A maker of moulded car headliners trims them in closed cells with a pure-water jet. It needs a floor-standing six-axis robot arm that carries the cutting head, and the water to it, round the edge and into every opening. The buyer runs the cells and pays for repairs. Worn lengths of water line must be replaceable on site with hand tools, and overrunning a main axis must not break a structural part.

Spray fills the cell and the floor is hosed down. Water arrives from the roof in a 1/4 in cone-and-thread line. Tools bolt to an ISO 9409-1-50-4-M6 flange. A separate cabinet supplies 400 V. The arm must hold its pose when power fails (ISO 10218-1).

The maker machines, welds, folds sheet, paints and assembles. It buys castings, forgings, mouldings, gears, heat treatment and plating locally.

| Need | Target |
|---|---|
| Volume | 300 a year |
| Selling price, without cabinet | €45,000 |
| Payload, head included | 20 kg, centred 80 mm ahead of the flange and 50 mm aside |
| Reach, base axis to wrist centre | 1,800 mm |
| Swing about the base | ±150° |
| Speed, axes 1 to 6 | 195, 175, 180, 360, 360, 550°/s |
| Continuous cutting | wrist bend ±100°, tool roll ±135° |
| Repeatability | ±0.1 mm |
| Water | 3,000 bar |
| Mean power | 1 kW |
| Height with supply fitting | 4,000 mm |
| Floor area | 800 × 700 mm |
| Electrical sockets above floor | 500 mm |
| Mass | 500 kg |
| Protection | body IP54, wrist IP67 |

---

## What 20 kg at full stretch asks

A stretched arm loses a direction of movement, so I want reach in hand. The shoulder stands 150 mm ahead of the base axis. With an upper arm of 790 and a forearm of 1,060 raised by 120, the wrist centre reaches 150 + 790 + 1,067 = 2,007 mm.

I estimate the links with their drives at 50 kg (upper arm), 28 (elbow), 18 (forearm) and 3 (wrist). Stretched level, J2 must hold 9.81 × (50×0.4 + 28×0.8 + 18×1.4 + 3×1.9 + 20×2.04) ≈ 1,120 N m. This case sizes the arm.

## Getting 3,000 bar past the joints

| Choice | Taken | Set aside, and why |
|---|---|---|
| Water across J2 to J6 | a coil of steel tube on each joint | a swivel on each: five more wearing seals at 3,000 bar |
| Water across J1 | one swivel overhead, on the axis | a line from the roof to the floor and back up through the base: longer, and in the hosed area |
| Carrying J2's load | motor and reducer alone | a balancer: on estimated masses the drive has 6% in hand without it, before the water line's weight |
| Wrist motors | at the forearm's end | behind the elbow: their shafts would fill the bore that the cables need |
| Wrist gearing | bought hypoid pairs | three more cycloidal reducers: the price aim rules them out |
| Links | sand castings | milled from solid: too much metal and machine time for the price |

A mast turns with the turret and carries the swivel on its boom. The boom's underside lies 2,850 mm above the base. The upright arm with its tool reaches about 2,780, so it passes below.

Each coil winds and unwinds elastically and is slack at mid-travel. Its bending stress is E × tube radius × twist ÷ coiled length. For J6, with 10¼ turns of 62 mm radius in 4.76 mm tube, that is 193,000 × 2.38 × 2.36 / 3,990 ≈ 270 MPa at ±135°. I assume a fatigue limit near 320 MPa. The 6.35 mm tube used further back would see 360 MPa here, so the line steps down before the wrist.

## Six drives

Rated torque is the motor's torque times the ratio, less about a fifth on J1 to J3 and more in the wrist gears.

| Axis | Holding need, N m | Ratio | Rated / peak, N m | Motor at full speed, rpm |
|---|---|---|---|---|
| J1 | none | 36.75 × 4 = 147 | 900 / 2,400 | 4,780 |
| J2 | 1,120 | 156 | 1,190 / 2,900 | 4,550 |
| J3 | 385 | 161 | 480 / 1,400 | 4,830 |
| J4 | 39 | 2.5 × 30 = 75 | 70 / 200 | 4,500 |
| J5 | 39 | 2 × 42 = 84 | 44 / 95 | 5,040 |
| J6 | 10 | 1.25 × 20 × 2 = 50 | 24 / 36 | 4,580 |

J2 takes a 9.55 N m motor. The 8 N m motor of J1 would give only 8 × 156 × 0.8 ≈ 1,000 N m, less than the stretched arm needs.

The cycloidal reducers have their own main bearings, so the upper arm hangs from one side and the other stays free for cables and water. At J1 the stretched arm loads them with 1,120 + 9.81 × 119 × 0.15 ≈ 1,300 N m. They bear 2,450 in work and 4,900 in an emergency stop, so planned paths must keep J2 under 2,100 N m. J1's reducer is hollow, for the cables.

Every motor has a brake. It is there to hold the pose without power, and saves current while headliners are changed.

## Iron up to the elbow, aluminium beyond

The upper arm's weight lies close to J2, so it can be cheap, stiff cast iron. Its walls are 8 mm thick.

Beyond the elbow, weight costs more. The forearm's 6 mm tube weighs about 2.3 kg in aluminium. Iron would add 3.8 kg at 1.2 m, or 45 N m of J2's remaining 70.

At 300 a year, sand moulds pay where die-casting tools would not. They ask for 1.5° of draft, 3 mm of stock on machined faces, and cores with openings to hold them.

| Pieces | Material | Process |
|---|---|---|
| Base, turret, upper arm | cast iron | sand cast, milled |
| Elbow housing, forearm, wrist housing, fork, wrist body | aluminium A356-T6 | sand cast, milled |
| Motor covers | aluminium A356 | sand cast, rims milled |
| Pedestal, mast | S235 | laser-cut plate and sawn tube, welded |
| Guards, brackets, sheet covers | S235, S355, 304 | laser-cut, bent |
| Cable pipe | C45 | turned, hardened, ground |
| J4 spindle, J5 hub | 42CrMo4 | turned, ground |
| Trunnion, seal sleeve, eight spur gears | 16MnCr5 | turned or hobbed, case-hardened, ground |
| J6 housing, cheek covers | 6061-T6 | turned, milled |
| Tool flange, tool extension, nozzle nut | 304 | turned |
| Coils and straight runs | cold-drawn 316 | cold bent, coned, threaded |

Bought: servos, reducers, hypoid and bevel pairs, bearings, seals, couplings, swivel, jet valve and dump valve. Shims set the mesh of every hypoid and bevel pair, so the lapped pairs need no matched housings.

## Cables in a wet cell

A 620 mm pedestal lifts the base, and with it the connector panel, out of the hose's way. Two harnesses rise through a fixed pipe in J1. One serves J1 and J2. The other passes the shoulder and elbow and enters the forearm through the J4 spindle's 50 mm bore. Clips hold it on both sides of each joint that it crosses.

O-rings or gaskets shut the motor flanges, the panel and the wrist hatch, and a membrane vent lets the forearm breathe. Low pockets have drain holes.

## Overrunning J1, J2 or J3

Soft stainless pins in rubber sleeves meet lugs just past the limits. The lugs strike 20 mm or more above the pin's root, so the pin bends instead of shearing and is then renewed. I estimate 700 J for a 20 mm pin and 350 J for J3's 16 mm pin.

## Building it and changing a coil

The turret is built up and set on the base, which is then bolted to the pedestal. Upper arm, elbow and forearm follow, then the arm harness. The water line goes on from the mast outward, with the wrist built in between.

A coil comes off after its two glands are undone and the fitting at one end is unbolted and freed of its other tube. J3's also needs its guard off, J5's the wrist plate, and J6's the cutting head, the tail clamp with its bracket and the jet's air hose. J4's coil encircles the forearm and goes on before the wrist housing, so changing it means removing the wrist.

## Check against the brief

| Target | Verdict |
|---|---|
| 300 a year | not shown; the processes suit it, but machine and assembly hours have to be added up |
| Price | not costed, which must come before release; sand castings, iron inner links and hypoid wrist gears serve it |
| Payload | to be tested; on estimated masses J2 has 6% in hand, but the water line's own weight is not in that sum, so 20 kg must move gently at full reach and rest on the brake. Both sums need the modelled weights: J2's with the line, and J5's with its coil, which adds about 3 N m at 100° and leaves 2 of 44. If either fails, that axis needs a stronger motor, or J2 a balancer |
| Reach | met, 2,007 mm |
| Swing | met, ±170° |
| Speeds | to be tested; J1 to J6 run above their motors' rated speed, and J6's motor can reach 4,580 + 1,500 ≈ 6,080 rpm while J5 moves; the motors' top speeds aren't in the model and must be confirmed first |
| Cutting range | to be tested; about 270 MPa in the J5 and J6 coils |
| Repeatability | to be tested |
| 3,000 bar | to be tested; line parts are rated for 4,140 |
| 400 V | met, all six motors |
| Mean power | to be tested |
| Height | met, 3,620 mm |
| Floor area | met, 710 × 606 mm |
| Sockets | met, panel edge at 628 mm |
| Mass | to be tested; 400 kg estimated |
| IP54, IP67 | both missed as drawn: the base, with its bare junction board, is open below through a 160 mm service hole, and the wrist housing has an open grommet and shares its space with the forearm, which has another and an IP66 rear gland. The hole needs a gasketed lid, the joint between base and pedestal needs sealant, and the cables and air hose need IP67 glands, then a test |
| Tool flange | met: four M6 on 50 mm, 31.5 mm recess, 6 mm pin |
| Holding pose, ISO 10218-1 | brakes on all axes, but their torque isn't given: J2's must hold 1,120 / 156 ≈ 7.2 N m, to be settled with the motor's maker; conformity to be tested |
| Line replaceable on site | to be tested for all five coils, by a trial change of each. J4's needs the wrist off: it comes away whole at its forearm flange, with its motors unplugged through the hatch and the air valve's hose and lead freed (the lead's plug must come off to pass its grommet), and the coil, 2 × 94 − 6.35 ≈ 182 mm inside, passes the 102 mm flange. J5 and J6 then need zeroing afresh |
| Overrun | missed for J1 and J2: stretched and at full speed they carry ½ × 200 × 3.4² ≈ 1,160 J and ½ × 160 × 3.05² ≈ 740 J against 700, so the drives must brake first; J3 to be tested. Thicker pins won't do: bending today's at J2 takes an estimated 33 kN, 134 mm off the axis, and so puts 4,400 N m on J1's main bearings, which bear 4,900. Instead a safety-rated speed limit must slow J1 and J2 toward the ends of their travel, and cut the motors and set the brakes if it is passed; how early, with the arm's weight pushing at J2, and whether those bearings stand pin and brake together, have to be worked out |

Other trade-offs:

- The coils are wear parts. Cutting must keep J3 within 100° of mid-travel, J5 within 120°, and J4 and J6 within 155°. J4's coil then sees about 320 MPa, all of the assumed limit before water pressure is added, so its life must be proved under pressure or these angles narrowed. At J6's full ±270° the stress is 540 MPa, so that range is for setting up only. A worn coil can burst, so a dump valve, which the model doesn't show, comes loose with each robot, to be fitted in the roof line ahead of the swivel. Air holds it shut, and without air its spring opens the line to a drain. The cell's safety circuit must stop the pump and cut that air before it unlocks the door, so that the line is empty before anyone goes in to set up or to undo a gland.
- The controller must keep the arm off its own pedestal, base and mast.
- The tool's collar clears the fork by an estimated 1.3 mm at J5's limits. A sand casting can vary by more, so the slot's edge must be milled back there.
- The tall mast sways, so the roof line must give by some 15 mm.

The model that follows doesn't yet have the speed limit for J1 and J2 in its cabinet, nor the lid, sealant and glands for IP54 and IP67, and I won't release the robot without them. Changing J4's coil means a longer stop than the others: can you live with that?

design.py (build123d, millimetres) builds the pieces and their assembly, and ends with product, the parts list, where each made piece names the folder of its shop programs. Its other words: bodies: what moves as one, the first standing still; joins: how the copies of a body hold; joints: a tree, each at 0 in the pose drawn; couples: gears, screws, belts and cables; springs: their two ends; order: each copy with the way it comes from, and how far; show: about six seconds of the product at work; stands: false if it is held, hung or bolted down; mounted: what a wall, door or bench holds; yearly: how many are made in a year; spec: the ratings, loads, sizes and flows of such a product; drives: what moves each axis; tools: tool points with their payload; harnesses: wires and cables with their ends, holds and runs, cut to length. Part 1 of 6:

FILE: design.py
"""Six-axis industrial arm with a long forearm, on a pedestal, dressed for pure-water cutting."""

import math
from bisect import bisect
from collections import namedtuple
from dataclasses import dataclass
from functools import cache
from itertools import accumulate, pairwise

from build123d import *


# ---------------------------------------------------------------- axes
PEDESTAL_H = 620
SHOULDER_X, SHOULDER_Z = 150, 525
UPPER_ARM, ELBOW_RISE, FOREARM, HAND = 790, 120, 1060, 100
POSE = {"J1": -75, "J2": 74, "J3": -47, "J4": -1, "J5": 68, "J6": 42}
TRAVEL = {"J1": (-170, 170), "J2": (-100, 160), "J3": (-172, 98), "J4": (-200, 200), "J5": (-140, 140), "J6": (-270, 270)}

# Each link's frame has X forward, Y to the robot's left and Z up when all axes are at zero.
BASE = Pos(0, 0, PEDESTAL_H)
TURRET = BASE * Rot(0, 0, POSE["J1"])
UPPER = TURRET * Pos(SHOULDER_X, 0, SHOULDER_Z) * Rot(0, POSE["J2"], 0)
ELBOW = UPPER * Pos(0, 0, UPPER_ARM) * Rot(0, POSE["J3"], 0)
FORE = ELBOW * Pos(0, 0, ELBOW_RISE) * Rot(POSE["J4"], 0, 0)
WRIST = FORE * Pos(FOREARM, 0, 0) * Rot(0, POSE["J5"], 0)
FLANGE = WRIST * Pos(HAND, 0, 0) * Rot(POSE["J6"], 0, 0)
FRAMES = {"base": BASE, "turret": TURRET, "upper arm": UPPER, "elbow": ELBOW, "forearm": FORE, "wrist": WRIST, "flange": FLANGE}
X, Y, Z = Vector(1, 0, 0), Vector(0, 1, 0), Vector(0, 0, 1)

# ---------------------------------------------------------------- shop standards
DRAFT, STOCK = 1.5, 3  # of the sand castings
LEAD_IN = 0.6
SLIP, TIGHT = 0.04, 0.015  # a pilot is so much under its bore, a bearing journal so much over
PITCH = {3: 0.5, 4: 0.7, 5: 0.8, 6: 1, 8: 1.25, 10: 1.5, 12: 1.75, 16: 2}
CLEARANCE = {3: 3.4, 4: 4.5, 5: 5.5, 6: 6.6, 8: 9, 10: 11, 12: 13.5, 16: 17.5}
CAP_HEAD = {3: (5.5, 2.5), 4: (7, 3), 5: (8.5, 4), 6: (10, 5), 8: (13, 6), 10: (16, 8), 12: (18, 10), 16: (24, 14)}  # ISO 4762: across, key
BUTTON_HEAD = {3: (5.7, 1.65, 2), 4: (7.6, 2.2, 2.5), 5: (9.5, 2.75, 3)}  # ISO 7380: across, high, key
KEYWAY = {2: 1, 3: 1.4, 4: 1.8, 5: 2.3, 6: 2.8, 8: 3.3}  # DIN 6885: depth in the hub by width
ON_FLOOR = (Align.CENTER, Align.CENTER, Align.MIN)


# ---------------------------------------------------------------- sketches and places
def site(at, out, toward=None):
    """The plane of a face at a point, looking out of the metal."""
    return Plane(Vector(at), x_dir=toward or (Y if abs(out.X) > 0.9 else X), z_dir=out)


def seat(at, out, toward=None):
    return Location(site(at, out, toward))


def circle_of(at, out, across, count, start=0.0):
    turns = [math.radians(start + k * 360 / count) for k in range(count)]
    return [site(at, out).from_local_coords((across / 2 * math.cos(t), across / 2 * math.sin(t))) for t in turns]


def corners_of(at, out, long, wide):
    return [site(at, out).from_local_coords((a * long / 2, b * wide / 2)) for a, b in ((-1, -1), (1, -1), (1, 1), (-1, 1))]


def polar(across, *angles):
    return [Vector(across / 2, 0).rotate(Axis.Z, angle) for angle in angles]


def leaning(angle):
    """The direction so many degrees from Z toward X."""
    return Z.rotate(Axis.Y, angle)


def outline(points, radius=0, plane=Plane.XY):
    """A polygon with round corners; a point's third number is its own radius."""
    clockwise = sum(a[0] * b[1] - a[1] * b[0] for a, b in pairwise([*points, points[0]])) < 0
    with BuildSketch(plane) as sketch:
        Polygon(*(p[:2] for p in points[::-1 if clockwise else 1]), align=None)
        for p in points:
            if r := p[2] if len(p) > 2 else radius:
                fillet(sketch.vertices().sort_by_distance((*p[:2], 0))[0], r)
    return sketch.sketch


def oblong(x0, x1, y0, y1):
    return [(x0, y0), (x1, y0), (x1, y1), (x0, y1)]


def both_sides(half):
    return [*half, *((p[0], -p[1], *p[2:]) for p in reversed(half))]


def inset(points, by):
    """An anticlockwise polygon with all its sides moved inward."""
    spots = [Vector(p[:2]) for p in points]
    inward = [Z.cross(b - a).normalized() for a, b in zip(spots, spots[1:] + spots[:1])]
    moved = [p + (m + n) * (by / (1 + m.dot(n))) for p, m, n in zip(spots, inward[-1:] + inward[:-1], inward)]
    return [(p.X, p.Y) for p in moved]


def side_view(points, radius, y, out):
    """An outline given in X and Z, lying at y and looking along out."""
    return outline([(p[0], -out.Y * p[1], *p[2:]) for p in points], radius, site((0, y, 0), out))


def drafted(sketch, height, edge=0):
    """A cast prism that narrows from its sketch, with a round far edge."""
    place = Location(Plane(sketch.face()))
    with BuildPart() as prism:
        extrude(place.inverse() * sketch, height, taper=DRAFT)
        if edge:
            fillet(prism.faces().sort_by(Axis.Z)[-1].edges(), edge)
    return place * prism.part


def spun(points, at=(0, 0, 0), out=Z):
    """A round body from points (radius, height, corner radius) about an axis."""
    return seat(at, out) * Solid.revolve(outline(points, plane=Plane.XZ).face(), 360, Axis.Z)


def lying_boss(d, length, at, out, edge=3):
    """A cast round whose axis lies in the parting: its ends are shallow cones, for draft."""
    rise = d / 2 * math.tan(math.radians(2 * DRAFT))
    return spun([(0, -rise), (d / 2, 0, edge), (d / 2, length, edge), (0, length + rise)], at, out)


def staircase(steps, start=0):
    ends = [start, *(z for _, z in steps)]
    return [(d / 2, z) for (d, _), span in zip(steps, pairwise(ends)) for z in span]


@dataclass
class Turned:
    """Half section of a turned piece: steps (diameter, up to z) outside and inside, with all edges chamfered."""

    outside: list
    inside: list = ()
    edge: float = 0.5
    start: float = 0

    @property
    def end(self):
        return self.outside[-1][1]

    def points(self):
        ring = [Vector(p) for p in staircase(self.outside, self.start) + staircase(self.inside or [(0, self.end)], self.start)[::-1]]
        points = []
        for a, b, c in zip(ring[-1:] + ring[:-1], ring, ring[1:] + ring[:1]):
            size = min(self.edge, 0.4 * (a - b).length, 0.4 * (c - b).length)
            broken = size > 0.1 and b.X > 0 and (b - a).cross(c - b).Z > 0
            points += [b + (p - b).normalized() * size for p in (a, c)] if broken else [b]
        return [(p.X, p.Y) for p in points]

    def section(self):
        return outline(self.points(), plane=Plane.XZ)


# ---------------------------------------------------------------- machined features
@dataclass
class Facing:
    """A flat that is open at both ends of its length or, if crosswise, of its width."""

    name: str
    at: tuple
    out: Vector
    long: float
    wide: float
    over: float = STOCK + 1
    crosswise: bool = False

    def solids(self):
        return [seat(self.at, self.out) * Pos(-self.long / 2, -self.wide / 2) * Solid.make_box(self.long, self.wide, self.over)]


@dataclass
class Bore:
    """A flat-bottomed bore or spot face. over: metal above its mouth; cored: the hole that is there already."""

    name: str
    at: tuple
    out: Vector
    d: float
    depth: float = 0
    over: float = 0
    cored: float = 0
    fit: bool = False

    def solids(self):
        r = self.d / 2
        mouth = [(r, -LEAD_IN), (r + LEAD_IN, 0)] if self.fit else [(r, self.over)]
        return [spun([(0, -self.depth), (r, -self.depth), *mouth, (0, self.over)], self.at, self.out)]


@dataclass
class Shoulder:
    """A ring-shaped flat round a spigot or, from behind, under a flange."""

    name: str
    at: tuple
    out: Vector
    inner: float
    outer: float
    over: float
    behind: bool = False

    def solids(self):
        return [spun(oblong(self.inner / 2, self.outer / 2, 0, -self.over if self.behind else self.over), self.at, self.out)]


@dataclass
class BackFace:
    """A screw's seat behind a flange. A disc cutter comes in from the flange's edge, and runs past the screw's axis."""

    name: str
    at: Vector
    out: Vector
    to_edge: Vector
    d: float = 40
    past: float = 5
    over: float = STOCK + 1

    def centre(self):
        return self.at + self.to_edge * (self.d / 2 - self.past)

    def solids(self):
        return [spun(oblong(0, self.d / 2, -self.over, 0), self.centre(), self.out)]


@dataclass
class Groove:
    """A ring-shaped groove in a face, as wide as its cutter."""

    name: str
    at: tuple
    out: Vector
    d: float
    wide: float
    depth: float

    def solids(self):
        return [spun(oblong((self.d - self.wide) / 2, (self.d + self.wide) / 2, -self.depth, 0), self.at, self.out)]


@dataclass
class Pocket:
    name: str
    at: tuple
    out: Vector
    long: float
    wide: float
    radius: float
    depth: float
    cored: bool = False

    def solids(self):
        shape = outline(oblong(-self.long / 2, self.long / 2, -self.wide / 2, self.wide / 2), self.radius, site(self.at, self.out))
        return [Solid.extrude(shape.face(), self.out * -self.depth)]


@dataclass
class Holes:
    """Drilled, reamed or tapped holes. A thread is drawn at its major diameter, depth deep."""

    name: str
    points: list
    out: Vector
    d: float
    depth: float
    tapped: bool = False
    reamed: bool = False

    def drill(self):
        if self.tapped:
            return round(self.d - PITCH[self.d], 1), self.depth + 3 * PITCH[self.d]
        return (round(self.d - 0.2, 1), self.depth + 1) if self.reamed else (self.d, self.depth)

    def solids(self):
        d, depth = self.drill()
        step = [(self.d / 2, -self.depth), (d / 2, -self.depth)] if d < self.d else []
        hole = spun([(0, 0), (self.d / 2, 0), *step, (d / 2, -depth), (0, -depth - d / 2 * math.tan(math.radians(20)))])
        return [seat(p, self.out) * hole for p in self.points]


def machine(cuts):
    """Takes the machined features out of the part that is being built."""
    for cut in cuts:
        add(cut.solids(), mode=Mode.SUBTRACT, clean=False)


@cache
def make_screw(d, length, button=False, washer=0):
    """ISO 4762 or ISO 7380; washer: the diameter of a captive washer under the head."""
    across, high, key = BUTTON_HEAD[d] if button else (CAP_HEAD[d][0], d, CAP_HEAD[d][1])
    r, lift = across / 2, d / 4 * bool(washer)
    under = [(washer / 2, 0), (washer / 2, lift), (r, lift)] if washer else [(r, 0)]
    head = [(r, 0.15 * high), (0.8 * r, 0.65 * high), (0.5 * r, high)] if button else [(r, lift + 0.9 * high), (r - 0.1 * high, lift + high)]
    with BuildPart() as screw:
        add(spun([(0, -length), (d / 2 - 0.4, -length), (d / 2, 0.4 - length), (d / 2, 0), *under, *head, (0, lift + high)]))
        with BuildSketch(Plane.XY.offset(lift + high)):
            RegularPolygon(key / 2, 6, major_radius=False)
        extrude(amount=-0.55 * high, mode=Mode.SUBTRACT)
    return screw.part


SCREW_SETS = []


@dataclass
class Screws:
    """A set of like screws on one link: points under their heads, and the grip down to the tapped face."""

    name: str
    link: str
    points: list
    out: Vector
    d: int
    length: float
    grip: float
    button: bool = False
    washer: float = 0
    body: str = ""
    sealing: bool = False

    def __post_init__(self):
        self.points = [Vector(p) for p in self.points]
        SCREW_SETS.append(self)

    def clear(self, over=0):
        return Holes(f"{self.name} holes", [p + self.out * over for p in self.points], self.out, CLEARANCE[self.d], over + self.grip + 0.5)

    def tapped(self, depth=0):
        depth = depth or math.ceil(self.length - self.grip + 1.5 * PITCH[self.d])
        return Holes(f"{self.name} threads", [p - self.out * self.grip for p in self.points], self.out, self.d, depth, tapped=True)

    def copies(self):
        return [FRAMES[self.link] * seat(p, self.out) * make_screw(self.d, self.length, self.button, self.washer) for p in self.points]

    def names(self):
        return [f"{self.name}-{k + 1}" for k in range(len(self.points))]


@cache
def make_dowel(d, length):
    with BuildPart() as dowel:
        revolve(Turned([(d, length)], edge=d / 10).section(), Axis.Z)
    return dowel.part


def dowel_holes(points, out, d, depth):
    return Holes("Dowel holes", points, out, d, depth, reamed=True)


SQUEEZE = 0.22


@cache
def make_o_ring(bore, cord):
    with BuildPart() as ring:
        Torus((bore + cord) / 2, cord / 2)
    return ring.part


@dataclass
class FaceSeal:
    """An O-ring in a face: in a recess round a spigot, or else in a groove. gap: how far the mating face stands off."""

    name: str
    link: str
    at: tuple
    out: Vector
    bore: float
    cord: float
    spigot: bool = False
    gap: float = 0

    @property
    def depth(self):
        return round((1 - SQUEEZE) * self.cord - self.gap, 1)

    def cut(self, at=None, out=None):
        """at, out: its place in a piece that has a frame of its own."""
        at, out = at or self.at, out or self.out
        if self.spigot:
            return Bore("O-ring recess", at, out, self.bore + 3 * self.cord, self.depth, cored=self.bore)
        return Groove("O-ring groove", at, out, self.bore + self.cord, round(1.4 * self.cord), self.depth)

    def copy(self):
        return FRAMES[self.link] * seat(self.at, self.out) * Pos(0, 0, (self.gap - self.depth) / 2) * make_o_ring(self.bore, self.cord)


# ---------------------------------------------------------------- sheet metal
@dataclass
class Sheet:
    """Legs follow each other along X. bends: (length of the leg to the sharp corner of its underside, angle up).
    corners: (leg, x, y); holes and taps: (leg, x, y, d); windows: (leg, x, y, long, wide)."""

    t: float
    corners: list
    bends: list = ()
    holes: list = ()
    taps: list = ()
    windows: list = ()
    radius: float = 3
    k = 0.43

    @property
    def inner(self):
        return 1.5 * self.t

    def zones(self):
        """For each bend: where it starts in the flat, its length there, and where the next leg's x = 0 lies."""
        zones, shift = [], 0
        for length, angle in self.bends:
            setback = (self.inner + self.t * (angle > 0)) * math.tan(math.radians(abs(angle)) / 2)
            start, arc = shift + length - setback, math.radians(abs(angle)) * (self.inner + self.k * self.t)
            shift = start + arc - setback
            zones.append((start, arc, shift))
        return zones

    def unfolded(self, leg, x, y):
        return x + (self.zones()[leg - 1][2] if leg else 0), y

    def leg(self, index):
        place = Location()
        for length, angle in self.bends[:index]:
            place = place * Pos(length, 0, 0) * Rot(0, -angle, 0)
        return place

    def flat(self, taps=True):
        with BuildSketch() as blank:
            add(outline([(*self.unfolded(*c[:3]), *c[3:]) for c in self.corners], self.radius))
            for *at, d in [*self.holes, *(self.taps if taps else ())]:
                with Locations(self.unfolded(*at)):
                    Circle(d / 2, mode=Mode.SUBTRACT)
            for *at, long, wide in self.windows:
                with Locations(self.unfolded(*at)):
                    RectangleRounded(long, wide, 2, mode=Mode.SUBTRACT)
        return blank.sketch.face()

    def folded(self):
        flat, zones, solids = self.flat(), self.zones(), []
        limits = [-2000, *(x for start, arc, _ in zones for x in (start, start + arc)), 2000]
        for index in range(len(zones) + 1):
            place = self.leg(index) * Pos(-self.unfolded(index, 0, 0)[0], 0, 0)
            strip = (flat & outline(oblong(*limits[2 * index:2 * index + 2], -2000, 2000)).face()).faces()[0]
            leg = Solid.extrude(strip, Z * self.t)
            solids.append(place * leg)
            if index < len(zones):
                angle = self.bends[index][1]
                axis = Axis((zones[index][0], 0, self.inner + self.t if angle > 0 else -self.inner), Y * -angle)
                solids.append(place * Solid.revolve(leg.faces().sort_by(Axis.X)[-1], abs(angle), axis))
        return solids


def on_leg(leg, points, *size):
    return [(leg, *p, *size) for p in points]


GASKET_T, GASKET_GAP = 2, 1.6


def gasket(lid, screws, d, window):
    """It has the outline of its lid."""
    return Sheet(GASKET_T, lid.corners, holes=on_leg(0, screws, CLEARANCE[d]), windows=[(0, 0, 0, *window)], radius=lid.radius)


UNDER_LID = Pos(0, 0, -(GASKET_T + GASKET_GAP) / 2)
Disc = namedtuple("Disc", "d bore t pcd count screw")


def flat_ring(disc):
    with BuildSketch() as sketch:
        Circle(disc.d / 2)
        Circle(disc.bore / 2, mode=Mode.SUBTRACT)
        with PolarLocations(disc.pcd / 2, disc.count, 180 / disc.count):
            Circle(CLEARANCE[disc.screw] / 2, mode=Mode.SUBTRACT)
    return sketch.sketch


def disc_screws(name, link, disc, at, out, length, button=True):
    return Screws(name, link, circle_of(Vector(at) + out * disc.t, out, disc.pcd, disc.count, 180 / disc.count), out, disc.screw, length, disc.t, button)


# ---------------------------------------------------------------- lofted limbs
def limb_section(x, y0, y1, z0, z1, n, mid):
    """The outline across X: y0 to y1 wide at the parting mid, z0 to z1 high; n = 2 is an ellipse, 6 nearly square."""
    y, half, edges = (y0 + y1) / 2, (y1 - y0) / 2, []
    turns = [k * math.pi / 400 for k in range(401)]
    rise = [math.sin(t) ** (2 / n) if 0 < k < 400 else 0 for k, t in enumerate(turns)]
    for high in (z1 - mid, z0 - mid):
        lean = math.tan(math.radians(DRAFT)) * abs(high)
        fine = [Vector(x, y + (half - lean * r) * math.copysign(abs(math.cos(t)) ** (2 / n), math.cos(t)), mid + high * r) for t, r in zip(turns, rise)]
        run = [0, *accumulate((b - a).length for a, b in pairwise(fine))]
        spots = [(bisect(run, run[-1] * k / 12) - 1, run[-1] * k / 12) for k in range(1, 12)]
        points = [fine[0], *(fine[i] + (fine[i + 1] - fine[i]) * ((s - run[i]) / (run[i + 1] - run[i])) for i, s in spots), fine[-1]]
        ways = [Vector(0, -lean, way * high).normalized() * (run[-1] / 12) for way in (1, -1)]
        edges.append(Edge.make_spline(points, ways, parameters=list(range(13)), scale=False))
    return Wire(edges)


def limb(rows, wall=0, mid=0, at=Plane.XY, count=14):
    """A smooth solid along X through rows (x, y0, y1, z0, z1, n); with wall, the room inside it."""
    rows = [(x, y0 + wall, y1 - wall, z0 + wall, z1 - wall, n) for x, y0, y1, z0, z1, n in rows]
    rates = [[(v - u) / (b[0] - a[0]) for u, v in zip(a, b)] for a, b in pairwise(rows)]
    slopes = [rates[0], *([2 * p * q / (p + q) if p * q > 0 else 0 for p, q in zip(a, b)] for a, b in pairwise(rates)), rates[-1]]
    sections = []
    for i in range(count):
        x = rows[0][0] + (rows[-1][0] - rows[0][0]) * i / (count - 1)
        k = min(bisect([r[0] for r in rows], x), len(rows) - 1) - 1
        h = rows[k + 1][0] - rows[k][0]
        t = (x - rows[k][0]) / h
        weights = ((1 + 2 * t) * (1 - t) ** 2, t * t * (3 - 2 * t), t * (1 - t) ** 2 * h, t * t * (t - 1) * h)
        row = [sum(w * v for w, v in zip(weights, values)) for values in zip(rows[k], rows[k + 1], slopes[k], slopes[k + 1])]
        sections.append(at * limb_section(*row, mid))
    return Solid.make_loft(sections)


# ---------------------------------------------------------------- servo motors
# Each has its own shaft seal. The flange face is z = 0 and the shaft points to +z. stator, brake and encoder: how far back each ends.
Servo = namedtuple("Servo", "name size pcd bolt pilot flange shaft reach key tip stator brake encoder socket clock grams")
SERVO_130 = Servo("AC servo motor 130, 400 V 2.5 kW, 8 Nm, with 24 V brake and absolute encoder", 130, 145, 8, 110, 14, 22, 50, 6, 6, 105, 145, 180, 26, 0, 9800)
SERVO_130_STRONG = Servo("AC servo motor 130, 400 V 2.5 kW, 9.55 Nm, with 24 V brake and absolute encoder", 130, 145, 8, 110, 14, 22, 50, 6, 6, 115, 152, 180, 26, 0, 10800)
SERVO_90 = Servo("AC servo motor 90, 400 V 1.2 kW, 3.8 Nm, with 24 V brake and absolute encoder", 90, 100, 6, 80, 10, 16, 35, 5, 5, 102, 137, 165, 21, 22.5, 4800)
SERVO_60 = Servo("AC servo motor 60, 400 V 400 W, 1.27 Nm, with 24 V brake and absolute encoder", 60, 70, 5, 50, 8, 11, 30, 4, 4, 75, 105, 129, 18, 0, 1700)
SERVO_42 = Servo("AC servo motor 42, 400 V 200 W, 0.64 Nm, with 24 V brake and absolute encoder", 42, 48, 3, 30, 5, 8, 25, 2, 3, 78, 102, 120, 0, 0, 850)
SERVO_42_LONG = Servo("AC servo motor 42, 400 V 400 W, 0.9 Nm, with 24 V brake and absolute encoder", 42, 48, 3, 30, 5, 8, 25, 2, 3, 100, 124, 142, 0, 0, 1080)
MOTOR_PILOT, SHAFT_COLLAR, SOCKET_H, HEADER_SHROUD = 3, 4, 14, (15, 11)


def shaft_key(shaft, width, z0, z1):
    """The key that comes fitted in a bought shaft."""
    return Pos(shaft / 2 - 1, -width / 2, z0) * Solid.make_box(KEYWAY[width] + 0.8, width, z1 - z0)


def keyway(bore, width, z0, z1):
    return Pos(0, -width / 2, z0) * Solid.make_box(bore / 2 + KEYWAY[width], width, z1 - z0)


def servo_sockets(m):
    """Mouths of the power and encoder sockets; the smallest motors have a Mini-Fit and a Micro-Fit header in the rear face."""
    if not m.socket:
        return [seat((way * 7, -1, -m.encoder - 4), -Z, Y * way) for way in (1, -1)]
    out = X.rotate(Axis.Z, m.clock)
    return [seat(out * (m.size / 2 - 1 + SOCKET_H) - Z * z, out, Z) for z in ((m.stator + m.brake) / 2, (m.brake + m.encoder) / 2 - 1)]


@cache
def make_servo_stator(m):
    with BuildPart() as stator:
        with BuildSketch():
            RectangleRounded(m.size, m.size, m.size / 12)
            with PolarLocations(m.pcd / 2, 4, 45):
                Circle(CLEARANCE[m.bolt] / 2, mode=Mode.SUBTRACT)
        extrude(amount=-m.flange)
        with BuildSketch():
            RegularPolygon(m.size / 2 - 1, 8, major_radius=False, rotation=22.5)
        extrude(amount=-m.stator)
        revolve(Turned([(m.pilot - SLIP, MOTOR_PILOT)], start=-1).section(), Axis.Z)
        journal = m.shaft + 3.1
        revolve(Turned([(journal, 6 - m.stator), (m.size / 2 + 1, -m.flange - 4), (journal, MOTOR_PILOT)], edge=0, start=-m.stator).section(), Axis.Z, mode=Mode.SUBTRACT)
    return stator.part


@cache
def make_servo_brake(m):
    with BuildPart() as brake:
        with BuildSketch(Plane.XY.offset(-m.stator)):
            RegularPolygon(m.size / 2 - 1, 8, major_radius=False, rotation=22.5)
        extrude(amount=m.stator - m.brake)
        revolve(Turned([(m.shaft + 3.1, -m.stator - 9), (0.7 * m.size + 2, -m.stator)], edge=0, start=-m.brake).section(), Axis.Z, mode=Mode.SUBTRACT)
        if m.socket:
            with BuildSketch(Plane(servo_sockets(m)[0])):
                Circle(m.socket / 2)
            extrude(amount=-SOCKET_H - 2)
    return brake.part


@cache
def make_servo_encoder(m):
    with BuildPart() as encoder:
        add(spun([(0, -m.encoder), (0.42 * m.size, -m.encoder, m.size / 20), (0.42 * m.size, -m.brake), (0, -m.brake)]))
        for mouth in servo_sockets(m)[bool(m.socket):]:
            with BuildSketch(Plane(mouth)):
                Circle(7.5) if m.socket else Rectangle(*HEADER_SHROUD)
            extrude(amount=-SOCKET_H - m.size / 8 if m.socket else -5)
        with Locations((0, 0, -m.brake)):
            Cylinder(m.shaft / 2 + 2, 18, mode=Mode.SUBTRACT)
    return encoder.part


@cache
def make_servo_rotor(m):
    journal = m.shaft + 3
    steps = [(journal, -m.stator - 8), (0.7 * m.size, -m.stator - 3), (journal, 7 - m.stator), (m.size / 2, -m.flange - 5), (journal, SHAFT_COLLAR), (m.shaft, m.reach)]
    with BuildPart() as rotor:
        revolve(Turned(steps, [(0, m.reach - 3 * m.tip), (m.tip, m.reach)], 0.3, -m.brake - 8).section(), Axis.Z)
        add(shaft_key(m.shaft, m.key, m.reach / 3, m.reach - 2))
    return rotor.part


def motor_screws(name, link, m, at, out, length):
    return Screws(name, link, circle_of(Vector(at) - out * m.flange, out, m.pcd, 4, 45), -out, m.bolt, length, m.flange)


# ---------------------------------------------------------------- cycloidal reducers, inside
# The case's mounting face is z = 0 and the carrier looks to +z. Bolt circles: (across, count, thread).
Reducer = namedtuple("Reducer", "name d pilot back flange barrel face carrier case_bolts out_bolts bore grams")
# The main bearings of J1 bear 2450 Nm in work and 4900 in an emergency stop; paths are planned with J2 under 2100 Nm, and only such a stop takes its peak.
REDUCER_1 = Reducer("hollow cycloidal reducer RV-100C, 36.75:1, with main bearings", 250, 199, 15, 25, 53, 57, 170, (233, 10, 10), (142, 9, 12), [(80.1, 1), (73, 57)], 19500)
REDUCER_2 = Reducer("cycloidal reducer RV-160N, 156:1, with main bearings", 238, 202, 32, 30, 43, 50, 168, (221, 16, 10), (130, 12, 12), [(42, 0), (24.2, 50)], 22000)
REDUCER_3 = Reducer("cycloidal reducer RV-60N, 161:1, with main bearings", 183, 150, 28, 22, 33, 40, 124, (167, 16, 8), (88, 9, 10), [(32, -20), (18.2, 40)], 8900)
CARRIER_THREAD = 25
INPUT_GEAR_2 = Turned([(40, 56), (24, 98)], [(22, 51), (6.6, 98)], start=SHAFT_COLLAR)
INPUT_GEAR_3 = Turned([(30, 42), (18, 96)], [(16, 36), (5.5, 96)], start=SHAFT_COLLAR)
O_RING_CORD, O_RING_GROOVE, O_RING_AT = 3, 2.5, -7


def bolt_circle(at, out, bolts):
    """Odd circles are symmetric about X, so that they match from both sides."""
    across, count, _ = bolts
    return circle_of(at, out, across, count, 180 / count)


def carrier_steps(r, play=0):
    """The two main bearings, with the pair of lobed discs between them."""
    middle, disc = (r.barrel - r.back) / 2, r.flange / 2
    return [(r.carrier + play, middle - disc - play), (r.carrier + 12 + play, middle + disc + play), (r.carrier + play, r.face)]


def make_reducer_case(r):
    pilot = r.pilot - 2 * SLIP
    steps = [(pilot, O_RING_AT - 2), (r.pilot - 2 * O_RING_GROOVE, O_RING_AT + 2), (pilot, 0), (r.d, r.flange), (r.pilot, r.barrel)]
    with BuildPart() as case:
        revolve(Turned(steps, start=-r.back).section(), Axis.Z)
        revolve(Turned(carrier_steps(r, 0.06), edge=0, start=-r.back).section(), Axis.Z, mode=Mode.SUBTRACT)
        with Locations(*bolt_circle((0, 0, 0), Z, r.case_bolts)):
            Cylinder(CLEARANCE[r.case_bolts[2]] / 2, r.flange, align=ON_FLOOR, mode=Mode.SUBTRACT)
    return case.part


def make_reducer_carrier(r):
    with BuildPart() as carrier:
        revolve(Turned(carrier_steps(r, -SLIP), r.bore, start=-r.back).section(), Axis.Z)
        with Locations(*bolt_circle((0, 0, r.face), Z, r.out_bolts)):
            Hole(r.out_bolts[2] / 2, CARRIER_THREAD)
    return carrier.part


def make_input_gear(shape, m):
    with BuildPart() as gear:
        revolve(shape.section(), Axis.Z)
        add(keyway(m.shaft, m.key, 0, m.reach), mode=Mode.SUBTRACT)
    return gear.part


def pilot_o_ring(r):
    return Pos(0, 0, O_RING_AT) * make_o_ring(r.pilot - 2 * O_RING_GROOVE, O_RING_CORD)


# ---------------------------------------------------------------- bearings, seals and small standard parts
Ring = namedtuple("Ring", "bore d wide")


@cache
def make_inner_ring(b):
    depth = (b.d - b.bore) / 2
    with BuildPart() as ring:
        revolve(Turned([(b.bore + 0.6 * depth, b.wide)], [(b.bore, b.wide)], 0.3).section(), Axis.Z)
        with Locations((0, 0, b.wide / 2)):
            Torus((b.bore + depth) / 2, 0.3 * depth + 0.03, mode=Mode.SUBTRACT)
    return ring.part


@cache
def make_outer_ring(b):
    """Its row of balls is drawn as one ring"""
    depth = (b.d - b.bore) / 2
    with BuildPart() as ring:
        revolve(Turned([(b.d, b.wide)], [(b.d - 0.6 * depth, b.wide)], 0.3).section(), Axis.Z)
        with Locations((0, 0, b.wide / 2)):
            Torus((b.bore + depth) / 2, 0.3 * depth)
    return ring.part


@cache
def make_lip_seal(s):
    """The open side looks to +z, toward the lubricant."""
    r0, r1, wall = s.bore / 2, s.d / 2, (s.d - s.bore) / 8
    with BuildPart() as seal:
        add(spun([(r0 + wall / 2, 0), (r1, 0), (r1, s.wide), (r1 - wall, s.wide), (r1 - wall, wall), (r0 + 1.5 * wall, wall),
                  (r0 + 1.5 * wall, 0.8 * s.wide), (r0, 0.8 * s.wide), (r0, 0.6 * s.wide)]))
    return seal.part


SHIM_T = 0.5  # a pack is made up in steps of 0.02 at assembly


@cache
def make_shim(bore, d):
    with BuildPart() as shim:
        with BuildSketch():
            Circle(d / 2 - SLIP)
            Circle(bore / 2 + SLIP, mode=Mode.SUBTRACT)
        extrude(amount=SHIM_T)
    return shim.part


@cache
def make_nut(d, flats, high):
    with BuildPart() as nut:
        with BuildSketch():
            RegularPolygon(flats / 2, 6, major_radius=False)
            Circle(d / 2, mode=Mode.SUBTRACT)
        extrude(amount=high)
    return nut.part


@cache
def make_lock_nut(n):
    with BuildPart() as nut:
        revolve(Turned([(n.d, n.wide)], [(n.bore, n.wide)]).section(), Axis.Z)
        with PolarLocations(n.d / 2, 4):
            Box((n.d - n.bore) / 3, 2 + n.d // 15, n.wide, align=ON_FLOOR, mode=Mode.SUBTRACT)
    return nut.part


def make_key(wide, high, long, square_end=False):
    with BuildPart() as key:
        with BuildSketch():
            SlotOverall(long, wide)
            if square_end:
                Rectangle(long / 2, wide, align=(Align.MAX, Align.CENTER))
        extrude(amount=high)
    return key.part


def key_seat(shaft, key, z):
    """The floor of a key's seat in a shaft along Z, on the side of X."""
    wide, high, _ = key
    return seat((shaft / 2 + KEYWAY[wide] - 0.3 - high, 0, z), X, Z)


# The sleeve cushions a jog into a stop. In a crash the soft pin bends, and is then renewed: each lug ends STOP_LEVER above the pin's root, so that it bends the pin and cannot shear it.
# Over 60 degrees a pin of 20 takes up 700 J with 33 kN at most, and one of 16 takes up 350 J with 17 kN
StopPin = namedtuple("StopPin", "d high seat")
STOP_PIN, SHORT_PIN, STOP_LEVER, BUMPER_WALL = StopPin(20, 40, 40), StopPin(16, 36, 34), 20, 3
PLUG_THREAD = 8


def stop_pin_seat(at, out, pin=STOP_PIN):
    return Bore("Stop pin seat", at, out, pin.d, pin.seat, fit=True)


def make_bumper(pin):
    return make_turned(Turned([(pin.d + 2 * BUMPER_WALL, pin.high)], [(pin.d - 1, pin.high)], 1))


def eyebolt_cuts(points, seat_d):
    return [*(Bore("Eyebolt seat", p, Z, seat_d, over=3) for p in points), Holes("Eyebolt threads", points, Z, 12, 24, tapped=True)]


@cache
def make_plug(d, length):
    """With its sealing ring."""
    with BuildPart() as plug:
        revolve(Turned([(d, 0), (d + 4, 3)], start=-length).section(), Axis.Z)
        with BuildSketch(Plane.XY.offset(3)):
            RegularPolygon(d / 4, 6, major_radius=False)
        extrude(amount=-4, mode=Mode.SUBTRACT)
    return plug.part


def make_vent():
    """Its membrane lies under the cap."""
    with BuildPart() as vent:
        revolve(Turned([(VENT_THREAD, 0), (9, 6)], [(2.5, 3), (0, 6)], start=-6).section(), Axis.Z)
        add(make_nut(VENT_THREAD, 10, 3))
    return vent.part


@cache
def make_eyebolt():
    """DIN 580 M12."""
    with BuildPart() as eyebolt:
        revolve(Turned([(12, 0), (30, 9)], edge=1, start=-20).section(), Axis.Z)
        with Locations((0, 0, 28)):
            Torus(21, 6, rotation=(90, 0, 0))
    return eyebolt.part


def make_grommet(hole, t, lip=3, bore=0):
    """It lines a hole in a wall that lies from z = 0 to t, and leaves its bore open, or else 6 less than the hole."""
    r, inner = hole / 2, (bore or hole - 6) / 2
    with BuildPart() as grommet:
        add(spun([(inner, -2, 1.5), (r + lip, -2, 1), (r + lip, 0), (r, 0), (r, t), (r + lip, t), (r + lip, t + 2, 1), (inner, t + 2, 1.5)]))
    return grommet.part


CLIP_WALL, CLIP_WIDE, CLIP_TAB, CLIP_SCREW = 2.5, 14, 7, 4
ARM_BUNDLE, TURRET_BUNDLE, SMALL_BUNDLE = 22, 19, 16


def clip_eye(bore):
    """The middle of a P-clip's eye, from its screw hole; the cable runs along X."""
    return Pos(0, bore / 2 + CLIP_WALL + CLIP_TAB, bore / 2 + CLIP_WALL)


@cache
def make_clip(bore):
    _, y, z = clip_eye(bore).position
    with BuildPart() as clip:
        with BuildSketch(Plane.YZ):
            Polygon(*oblong(-CLIP_TAB, y, 0, CLIP_WALL - 0.5), align=None)
            with Locations((y, z)):
                Circle(z - 0.1)
                Circle(bore / 2, mode=Mode.SUBTRACT)
        extrude(amount=CLIP_WIDE / 2, both=True)
        Hole(CLEARANCE[CLIP_SCREW] / 2)
    return clip.part


def clip_screw(name, link, place, length):
    return Screws(name, link, [(place * Pos(0, 0, CLIP_WALL - 0.5)).position], Plane(place).z_dir, CLIP_SCREW, length, CLIP_WALL - 0.5, True)


# ---------------------------------------------------------------- gears
# The teeth stand on z = 0 and the hub follows them.
Gear = namedtuple("Gear", "module teeth wide bore key hub long recess", defaults=[None])  # recess: (diameter, web left under it)
BACKLASH = 0.06  # of the module, on each wheel


def tooth_outline(g):
    """Involute teeth of 20 degrees, with a gap on X."""
    pitch = g.module * g.teeth / 2
    base, root, tip = pitch * math.cos(math.radians(20)), pitch - 1.25 * g.module, pitch + g.module

    def involute(r):
        angle = math.acos(min(base / r, 1))
        return math.tan(angle) - angle

    def spot(r, side, gap, less=0.0):
        half = (math.pi / 2 + BACKLASH) / g.teeth + involute(r) - involute(pitch) - less / r
        turn = 2 * math.pi * gap / g.teeth + side * half
        return Vector(r * math.cos(turn), r * math.sin(turn))

    foot, edges = max(base, root + 0.35 * g.module), []
    for gap in range(g.teeth):
        left, right = ([spot(root, side, gap, 0.15 * g.module), *(spot(r, side, gap) for r in (foot, (foot + tip) / 2, tip))] for side in (-1, 1))
        edges += [Edge.make_three_point_arc(*left[:0:-1]), *(Edge.make_line(a, b) for a, b in pairwise([left[1], left[0], *right[:2]])),
                  Edge.make_three_point_arc(*right[1:]), Edge.make_line(right[3], spot(tip, -1, gap + 1))]
    return Face(Wire(edges))


def gear_blank(g, stock=0):
    bore = [(g.bore - stock, g.recess[1]), (g.recess[0], g.long)] if g.recess else [(g.bore - stock, g.long)]
    return Turned([(g.module * (g.teeth + 2), g.wide), *([(g.hub, g.long)] if g.hub else [])], bore, 0.3)


def make_gear(g, cuts=()):
    blank = gear_blank(g)
    with BuildPart() as gear:
        extrude(tooth_outline(g), g.long + 1, both=True)
        revolve(Turned([(blank.outside[0][0] + 2, g.wide), *blank.outside[1:]], blank.inside, blank.edge).section(), Axis.Z, mode=Mode.INTERSECT)
        if g.key:
            add(keyway(g.bore, g.key, 0, g.long), mode=Mode.SUBTRACT)
        machine(cuts)
    return gear.part


def centres(pinion, wheel):
    return pinion.module * (pinion.teeth + wheel.teeth) / 2


def on_shaft(pinion):
    """A pinion sits with its hub against the collar of the motor's shaft."""
    return Pos(0, 0, SHAFT_COLLAR + pinion.long) * Rot(180, 0, 0)


# A hypoid set: the pinion's starts, the wheel's teeth, their normal module, and the radii between which the wheel's teeth lie.
# tips: the pinion's diameter over its teeth at heel and toe; head: how far these lie beyond its shoulder.
Hypoid = namedtuple("Hypoid", "starts teeth module radii tips head")


def tip_radius(h, z):
    return (h.tips[0] + (h.tips[1] - h.tips[0]) * (z - h.head[0]) / (h.head[1] - h.head[0])) / 2


def root_cone(h, offset, mounting, level, side=-1):
    """The roots of the wheel's teeth, from the outside inward. The pinion's axis lies at that level, offset from the wheel's, with its shoulder at the mounting distance."""
    return [(r, level + side * (tip_radius(h, mounting - math.sqrt(r * r - offset * offset)) + h.module / 4)) for r in h.radii[::-1]]


def make_ring_gear(section, cuts=()):
    """A hypoid wheel from its half section; it is drawn to its root cone, on which teeth of 2.25 modules stand and reach into the pinion's"""
    with BuildPart() as wheel:
        add(spun(section))
        machine(cuts)
    return wheel.part


def make_pinion_shaft(h, shaft, long, key, key_at):
    """A hypoid pinion with its teeth at full depth: the threaded end is z = 0, and the shoulder lies at long."""
    (heel, toe), neck = (long + z for z in h.head), 0.65 * shaft
    lead, taper = math.pi * h.module * h.starts, tip_radius(h, 1) - tip_radius(h, 0)
    r, start = tip_radius(h, h.head[0] - lead), heel - lead
    tooth = [(r + h.module * up, start + h.module * along) for up, along in both_sides([(0, 0.4), (-2.6, 1.35)])]
    with BuildPart() as pinion:
        path = Edge.make_helix(lead, toe - start + lead, r, (0, 0, start), angle=math.degrees(math.atan(taper)))
        add(Solid.sweep(outline(tooth, plane=Plane.XZ).face(), path, is_frenet=True))
        split(bisect_by=Plane.XY.offset(heel))
        split(bisect_by=Plane.XY.offset(toe), keep=Keep.BOTTOM)
        with PolarLocations(0, h.starts):
            add(pinion.part, mode=Mode.REPLACE)
        roots = [(d / 2 - 2.25 * h.module, z) for d, z in zip(h.tips, (heel, toe))]
        add(spun([(0, 0), (shaft / 2 - 0.5, 0), (shaft / 2, 0.5), (shaft / 2, long), (neck, long), (neck, long + 4), *roots, (0, toe)]))
        add(key_seat(shaft, key, key_at) * make_key(*key), mode=Mode.SUBTRACT)
    return pinion.part


# A pinion's outer rings lie between two shim packs. The inner pack sets the mesh; the outer one is then made up to stand NIP proud of the seat, so that the retainer clamps the stack.
NIP = 0.03
UNDER_RETAINER = Pos(0, 0, SHIM_T - NIP)


def seat_depth(stack):
    return stack + 2 * SHIM_T - NIP


# ================================================================ pedestal
PEDESTAL_X = (-305, 285)
PORTAL, PLATE_T, TOP_T, FOOT_T = 200, 6, 20, 15
TOP_HALF, LEG_OUT, LEG_IN, KNEE_Z, LINTEL_Z = 205, 290, 180, 450, 465
LEG_TOP = PEDESTAL_H - TOP_T
PORTAL_MIDS = (PEDESTAL_X[0] + PORTAL / 2, PEDESTAL_X[1] - PORTAL / 2)
WEB_HALF = PORTAL / 2 - PLATE_T
FLANK_SLOPE = Vector(LEG_TOP - KNEE_Z, LEG_OUT - TOP_HALF)
BASE_HOLES, BASE_FOOT = 290, 22
BASE_BOLTS = Screws("Base bolt", "base", corners_of((0, 0, BASE_FOOT), Z, BASE_HOLES, BASE_HOLES), Z, 16, 40, BASE_FOOT)

SERVICE_HOLE = 160  # drains the base, and lets a key reach the screws of J1
PEDESTAL_TOP = Sheet(TOP_T, on_leg(0, oblong(*PEDESTAL_X, -TOP_HALF, TOP_HALF)), holes=[(0, 0, 0, SERVICE_HOLE)], taps=[(0, p.X, p.Y, BASE_BOLTS.d) for p in BASE_BOLTS.points])
PEDESTAL_CHEEK = Sheet(PLATE_T, on_leg(0, both_sides([(LEG_TOP, TOP_HALF), (KNEE_Z, LEG_OUT, 15), (FOOT_T, LEG_OUT), (FOOT_T, LEG_IN), (LINTEL_Z, LEG_IN, 3)])), radius=1)
PEDESTAL_FLANK = Sheet(PLATE_T, [(0, 0, -WEB_HALF), (1, FLANK_SLOPE.length, -WEB_HALF), (1, FLANK_SLOPE.length, WEB_HALF), (0, 0, WEB_HALF)],
                       [(KNEE_Z - FOOT_T, X.get_angle(FLANK_SLOPE))], radius=1)
PEDESTAL_JAMB = Sheet(PLATE_T, on_leg(0, oblong(FOOT_T, LINTEL_Z, -WEB_HALF, WEB_HALF)), holes=[(0, FOOT_T + 20, 0, 10)], radius=1)  # drain hole
PEDESTAL_LINTEL = Sheet(PLATE_T, on_leg(0, oblong(-WEB_HALF, WEB_HALF, -LEG_IN - PLATE_T, LEG_IN + PLATE_T)), radius=1)
PEDESTAL_FOOT = Sheet(FOOT_T, on_leg(0, oblong(PEDESTAL_X[0] - 60, PEDESTAL_X[1] + 60, -68, 68)),
                      holes=on_leg(0, oblong(PEDESTAL_X[0] - 32, PEDESTAL_X[1] + 32, -38, 38), 18), radius=10)


def make_sheet(sheet):
    with BuildPart() as piece:
        add(sheet.folded())
    return piece.part


def make_flat_ring(disc):
    with BuildPart() as ring:
        extrude(flat_ring(disc), disc.t)
    return ring.part


def make_turned(shape, cuts=()):
    with BuildPart() as piece:
        revolve(shape.section(), Axis.Z)
        machine(cuts)
    return piece.part


# ================================================================ base and J1
BASE_SIZE, BASE_WALL, BASE_DECK, BASE_CEILING, BASE_REAR = 343, 11, 148, 136, -285
BOLT_NOTCH, BOX_FRONT, BOX_HALF, BOX_RIBS = 116, -178, 156, ((12, 42), (68, 88))
NECK_D, NECK_TOP, HUMP_TOP = 280, 230, 175
J1_FACE = 235
J1_SEAT = J1_FACE - REDUCER_1.face
J1_REDUCER = seat((0, 0, J1_FACE), -Z)
DECK_BOSS_D, DECK_BOSS_Z = 196, 158
J1_BUMPER = (-185, 0, HUMP_TOP - 2)
BASE_EARTH = (-152, 70, 116)
EYEBOLTS = [(-240, way * 120, BASE_DECK + 2) for way in (-1, 1)]
SIDE_EYEBOLTS = [(76, way * 158, 118) for way in (-1, 1)]
NECK_DRAIN = Holes("Neck drain", [(0, NECK_D / 2 + 2, BASE_DECK + 6)], Y, 8, 18)
BOARD_AT, BOARD_SIZE, BOARD_HOLES, BOARD_T, BOARD_SPACER = (-190, 0, 120), (54, 100), (46, 92), 1.6, 10
BOARD_PLACE = seat(BOARD_AT, -Z)
BASE_CLIP_Z = 62
BASE_CLIPS = [seat((-112, 48, BASE_CLIP_Z), -Z, X), seat((-70, -112, BASE_CLIP_Z), -Z, -X)]
CABLE_PIPE, SEAL_TRACK = Turned([(104, 8), (65 - SLIP, 168)], [(57, 168)], edge=1), 22  # its end is hardened and ground for the lip of the J1 seal
PIPE_PCD, PIPE_Z = 86, DECK_BOSS_Z - 8
J1_CARRIER_SEAL = FaceSeal("J1 carrier O-ring", "base", (0, 0, J1_SEAT), Z, 100, 3)
PIPE_SEAL = FaceSeal("Pipe O-ring", "base", (0, 0, DECK_BOSS_Z), -Z, 65, 2, spigot=True)

J1_CARRIER_SCREWS = Screws("J1 carrier screw", "base", bolt_circle((0, 0, DECK_BOSS_Z), -Z, REDUCER_1.out_bolts), -Z, 12, 40, J1_SEAT - DECK_BOSS_Z)
PIPE_SCREWS = Screws("Pipe screw", "base", circle_of((0, 0, PIPE_Z), -Z, PIPE_PCD, 4, 45), -Z, 6, 20, 8)
BOARD_SCREWS = Screws("Board screw", "base", corners_of(Vector(BOARD_AT) - Z * BOARD_T, -Z, *BOARD_HOLES), -Z, 3, 6, BOARD_T, True)
BASE_CLIP_SCREWS = [clip_screw(f"Base clip screw {k}", "base", place, 8) for k, place in zip("AB", BASE_CLIPS)]
SPACER_FEET = corners_of(Vector(BOARD_AT) + Z * BOARD_SPACER, -Z, *BOARD_HOLES)
PIPE_CUTS = [Holes("Screw holes", circle_of((0, 0, 0), -Z, PIPE_PCD, 4, 45), -Z, CLEARANCE[6], 9)]

# The connector panel's X is the base's -Y, and its Y is up
PANEL_T, PANEL_Z, PANEL_OPENING = 4, 76, (256, 109)
PANEL_PLACE = seat((BASE_REAR - GASKET_GAP, 0, PANEL_Z), -X, -Y)
POWER_SOCKETS, SIGNAL_SOCKET, AIR_INLET, BATTERY_BOX, EARTH_STUD = [(12, 0), (-92, 0)], (-40, 20), (-40, -26), (84, 6), (84, -40)
SOCKET_PITCH, INSERT_SIZE = (32, 103), (34, 84)  # housing size 16B
POWER_HOLES = [(p.X, p.Y) for at in POWER_SOCKETS for p in corners_of(at, Z, *SOCKET_PITCH)]
BOX_HOLES = [(BATTERY_BOX[0] + way * 37, BATTERY_BOX[1]) for way in (-1, 1)]
PANEL_HOLES = [(x, y) for x in (-138, -40, 58, 138) for y in (-60, 60)]
PANEL = Sheet(PANEL_T, on_leg(0, oblong(-146, 146, -68, 68)), holes=[*on_leg(0, PANEL_HOLES, CLEARANCE[5]), (0, *SIGNAL_SOCKET, 25.3), (0, *AIR_INLET, 12.3)],
              taps=[*on_leg(0, POWER_HOLES + BOX_HOLES, 4), (0, *EARTH_STUD, 5)], windows=[*on_leg(0, POWER_SOCKETS, 35, 86), (0, *BATTERY_BOX, 61, 61)], radius=6)
PANEL_GASKET = gasket(PANEL, PANEL_HOLES, 5, PANEL_OPENING)


def on_panel(points, z=PANEL_T):
    return [(PANEL_PLACE * Pos(*p, z)).position for p in points]


PANEL_SCREWS = Screws("Panel screw", "base", on_panel(PANEL_HOLES), -X, 5, 14, PANEL_T + GASKET_GAP)
SOCKET_SCREWS = Screws("Socket screw", "base", on_panel(POWER_HOLES + BOX_HOLES, PANEL_T + 4), -X, 4, 8, 4, True)

BASE_CUTS = [
    Facing("Mounting face", (-60, 0, 0), -Z, 480, 360),
    Bore("Face for the carrier screws", (0, 0, DECK_BOSS_Z), -Z, 164, over=4, cored=56),
    *(Bore("Clip pad", place.position, -Z, 30, over=3) for place in BASE_CLIPS),
    PIPE_SEAL.cut(), Bore("Earth pad", BASE_EARTH, -Z, 26, over=3), Holes("Earth thread", [BASE_EARTH], -Z, 5, 10, tapped=True),
    *(Bore("Board pad", p, -Z, 20, over=3) for p in SPACER_FEET),
    PIPE_SCREWS.tapped(), *(screws.tapped() for screws in BASE_CLIP_SCREWS),
    Holes("Board spacer threads", SPACER_FEET, -Z, 3, 8, tapped=True),
    Bore("Deck boss", (0, 0, J1_SEAT + 3), Z, DECK_BOSS_D + 2, over=4, cored=56),
    Bore("Carrier pilot", (0, 0, J1_SEAT + 3), Z, REDUCER_1.carrier, 3, cored=56, fit=True),
    Bore("Pipe seat", (0, 0, J1_SEAT), Z, 65, 21, cored=56, fit=True), J1_CARRIER_SEAL.cut(),
    Holes("Carrier screw holes", [p + Z * J1_CARRIER_SCREWS.grip for p in J1_CARRIER_SCREWS.points], Z, CLEARANCE[12], 21),
    *(Bore("Bolt seat", p, Z, 32, over=3) for p in BASE_BOLTS.points), BASE_BOLTS.clear(),
    *eyebolt_cuts(EYEBOLTS, 38), *eyebolt_cuts(SIDE_EYEBOLTS, 32),
    Bore("Bumper seat", J1_BUMPER, Z, 30, over=3), stop_pin_seat(J1_BUMPER, Z),
    Facing("Panel face", (BASE_REAR, 0, PANEL_Z), -X, 320, 160, over=8),
    Pocket("Panel opening", (BASE_REAR, 0, PANEL_Z), -X, *PANEL_OPENING, 12, 16),
    PANEL_SCREWS.tapped(),
]


def base_plan():
    half = BASE_SIZE / 2 - 2
    return both_sides([(half, BOLT_NOTCH), (BOLT_NOTCH, BOLT_NOTCH), (BOLT_NOTCH, half), (-BOLT_NOTCH, half), (-BOLT_NOTCH, BOLT_NOTCH),
                       (BOX_FRONT, BOLT_NOTCH), (BOX_FRONT, BOX_HALF), (BASE_REAR - 5.5, BOX_HALF)])

def base_form():
    floor, deck = Plane.XY.offset(-STOCK), Plane.XY.offset(BASE_DECK - 2)
    r, boss = NECK_D / 2, DECK_BOSS_D / 2
    with BuildPart() as form:
        add(drafted(outline(base_plan(), 15, floor), BASE_DECK + STOCK, 7))
        add(drafted(outline(oblong(-BASE_SIZE / 2, BASE_SIZE / 2, -BASE_SIZE / 2, BASE_SIZE / 2), 18, floor), BASE_FOOT + 2 + STOCK, 1.5))
        add(drafted(outline(oblong(BASE_REAR + 12, -110, -80, 80), 16, deck), HUMP_TOP - BASE_DECK + 3, 6))
        add(spun([(0, BASE_DECK - 3), (r + 1, BASE_DECK - 3), (r - 1, NECK_TOP, 2), (r - 10, NECK_TOP, 2), (r - 12, BASE_DECK + 1, 4),
                  (boss + 1, BASE_DECK + 1, 4), (boss, J1_SEAT + 3 + STOCK), (0, J1_SEAT + 3 + STOCK)]))
        add(drafted(outline(oblong(36, 98, -BASE_SIZE / 2 - 4, BASE_SIZE / 2 + 4), 8, floor), BASE_DECK - 24, 2))
        for x0, x1 in BOX_RIBS:
            add(drafted(outline(oblong(BASE_REAR + x0, BASE_REAR + x1, -BOX_HALF - 5, BOX_HALF + 5), 7, floor), BASE_DECK - 6, 2))
        for at in EYEBOLTS:
            add(spun([(0, -5), (18, -5), (17.5, 2), (0, 2)], at))
        for x, y, z in SIDE_EYEBOLTS:
            niche = outline(oblong(x - 20, x + 50, y - 31, y + 31), 8, Plane.XY.offset(z + 2))
            extrude(niche, BASE_DECK - z - 1, taper=-DRAFT, mode=Mode.SUBTRACT)
    return form.part


def base_room():
    floor = Plane.XY.offset(-STOCK)
    with BuildPart() as room:
        add(drafted(outline(inset(base_plan(), BASE_WALL), 12, floor), BASE_CEILING + STOCK, 5))
        add(drafted(outline(oblong(BASE_REAR + 24, -NECK_D / 2 - 4, -68, 68), 10, Plane.XY.offset(BASE_CEILING - 2)), HUMP_TOP - BASE_DECK, 5))
        add(spun([(0, 100), (86, 100), (84, DECK_BOSS_Z - STOCK, 2), (29, DECK_BOSS_Z - STOCK), (28, J1_SEAT + 7), (0, J1_SEAT + 7)]))
        for place in BASE_CLIPS:
            add(spun([(0, -2), (10, -2), (13, 80), (0, 80)], place.position), mode=Mode.SUBTRACT)
        for p in SPACER_FEET:
            add(spun([(0, -2), (6, -2), (7.5, 40), (0, 40)], p), mode=Mode.SUBTRACT)
        for at, r, drop in ((BASE_EARTH, 8, 2), (J1_BUMPER, 24, STOP_PIN.seat + 6), *((p, 13, 36) for p in EYEBOLTS + SIDE_EYEBOLTS)):
            add(spun([(0, -drop), (r, -drop, 2), (r + 2, 48 - drop), (0, 48 - drop)], at), mode=Mode.SUBTRACT)
        for x, y, z in SIDE_EYEBOLTS:
            under_niche = outline(oblong(x - 30, x + 50, y - 41, y + 41), 12, Plane.XY.offset(z + 2 - BASE_WALL))
            extrude(under_niche, BASE_DECK - z, taper=-DRAFT, mode=Mode.SUBTRACT)
    return room.part


def make_casting(form, room, cuts):
    with BuildPart() as casting:
        add(form)
        if room:
            add(room, mode=Mode.SUBTRACT)
        machine(cuts)
    return casting.part


def make_base():
    return make_casting(base_form(), base_room(), [*BASE_CUTS, NECK_DRAIN])


def make_pipe_liner():
    """A bush with a round lip in the mouth of the cable pipe"""
    r = CABLE_PIPE.inside[0][0] / 2
    with BuildPart() as liner:
        add(spun([(r - 1.5, -12, 0.5), (r, -12, 0.5), (r, 0), (r + 5, 0), (r + 5, 5, 1.5), (r - 1.5, 5, 4.5)]))
    return liner.part


def make_power_socket():
    wide, long = INSERT_SIZE
    with BuildPart() as socket:
        with BuildSketch():
            RectangleRounded(wide + 9, SOCKET_PITCH[1] + 10, 5)
            with GridLocations(*SOCKET_PITCH, 2, 2):
                Circle(CLEARANCE[4] / 2, mode=Mode.SUBTRACT)
        extrude(amount=4)
        with BuildSketch():
            RectangleRounded(wide + 9, long + 9, 5)
        extrude(amount=29)
        Box(wide, long, 60, mode=Mode.SUBTRACT)
        with Locations((0, 0, 12)):
            Box(wide - 4, long + 4, 3, mode=Mode.SUBTRACT)
    return socket.part


INSERT_BACK = 12


def make_socket_insert():
    """The robot is the load, so it has the pins; the earth contacts at both ends lead them, and are bonded to the housing."""
    wide, long = INSERT_SIZE
    with BuildPart() as insert:
        with Locations((0, 0, -INSERT_BACK)):
            Box(wide, long, 36, align=ON_FLOOR)
        with Locations((0, 0, 12)):
            Box(wide - 4, long + 4, 3)
        with Locations((0, 0, 28 - INSERT_BACK)):
            Box(wide - 4, long - 4, 8, align=ON_FLOOR, mode=Mode.SUBTRACT)
            with GridLocations(6, 7, 4, 8):
                Cylinder(1.25, 6, align=ON_FLOOR)
            with GridLocations(0, long - 12, 1, 2):
                Box(8, 2, 8, align=ON_FLOOR)
    return insert.part


def make_bulkhead(d, bore, through, high):
    """A round panel fitting; its nut goes on behind the panel."""
    with BuildPart() as fitting:
        revolve(Turned([(d - 2, -7), (d, PANEL_T), (d + 6, PANEL_T + 4), (d - 2, high)], [(through, high - 14), (bore, high)], start=-INSERT_BACK).section(), Axis.Z)
    return fitting.part


EARTH_PLACES = [PANEL_PLACE * Pos(EARTH_STUD), Pos(BASE_EARTH)]
EARTH_COLLAR, EARTH_LUG, EARTH_POST, EARTH_TAIL = 3, 1, 12, 6


def make_earth_stud():
    with BuildPart() as stud:
        revolve(Turned([(5, EARTH_TAIL)], start=-EARTH_POST).section(), Axis.Z)
        with BuildSketch():
            RegularPolygon(5, 6, major_radius=False)
        extrude(amount=-EARTH_COLLAR)
    return stud.part


CELL_D, CELL_L, CELL_PITCH, CELL_FLOOR = 26, 50, 28, -40
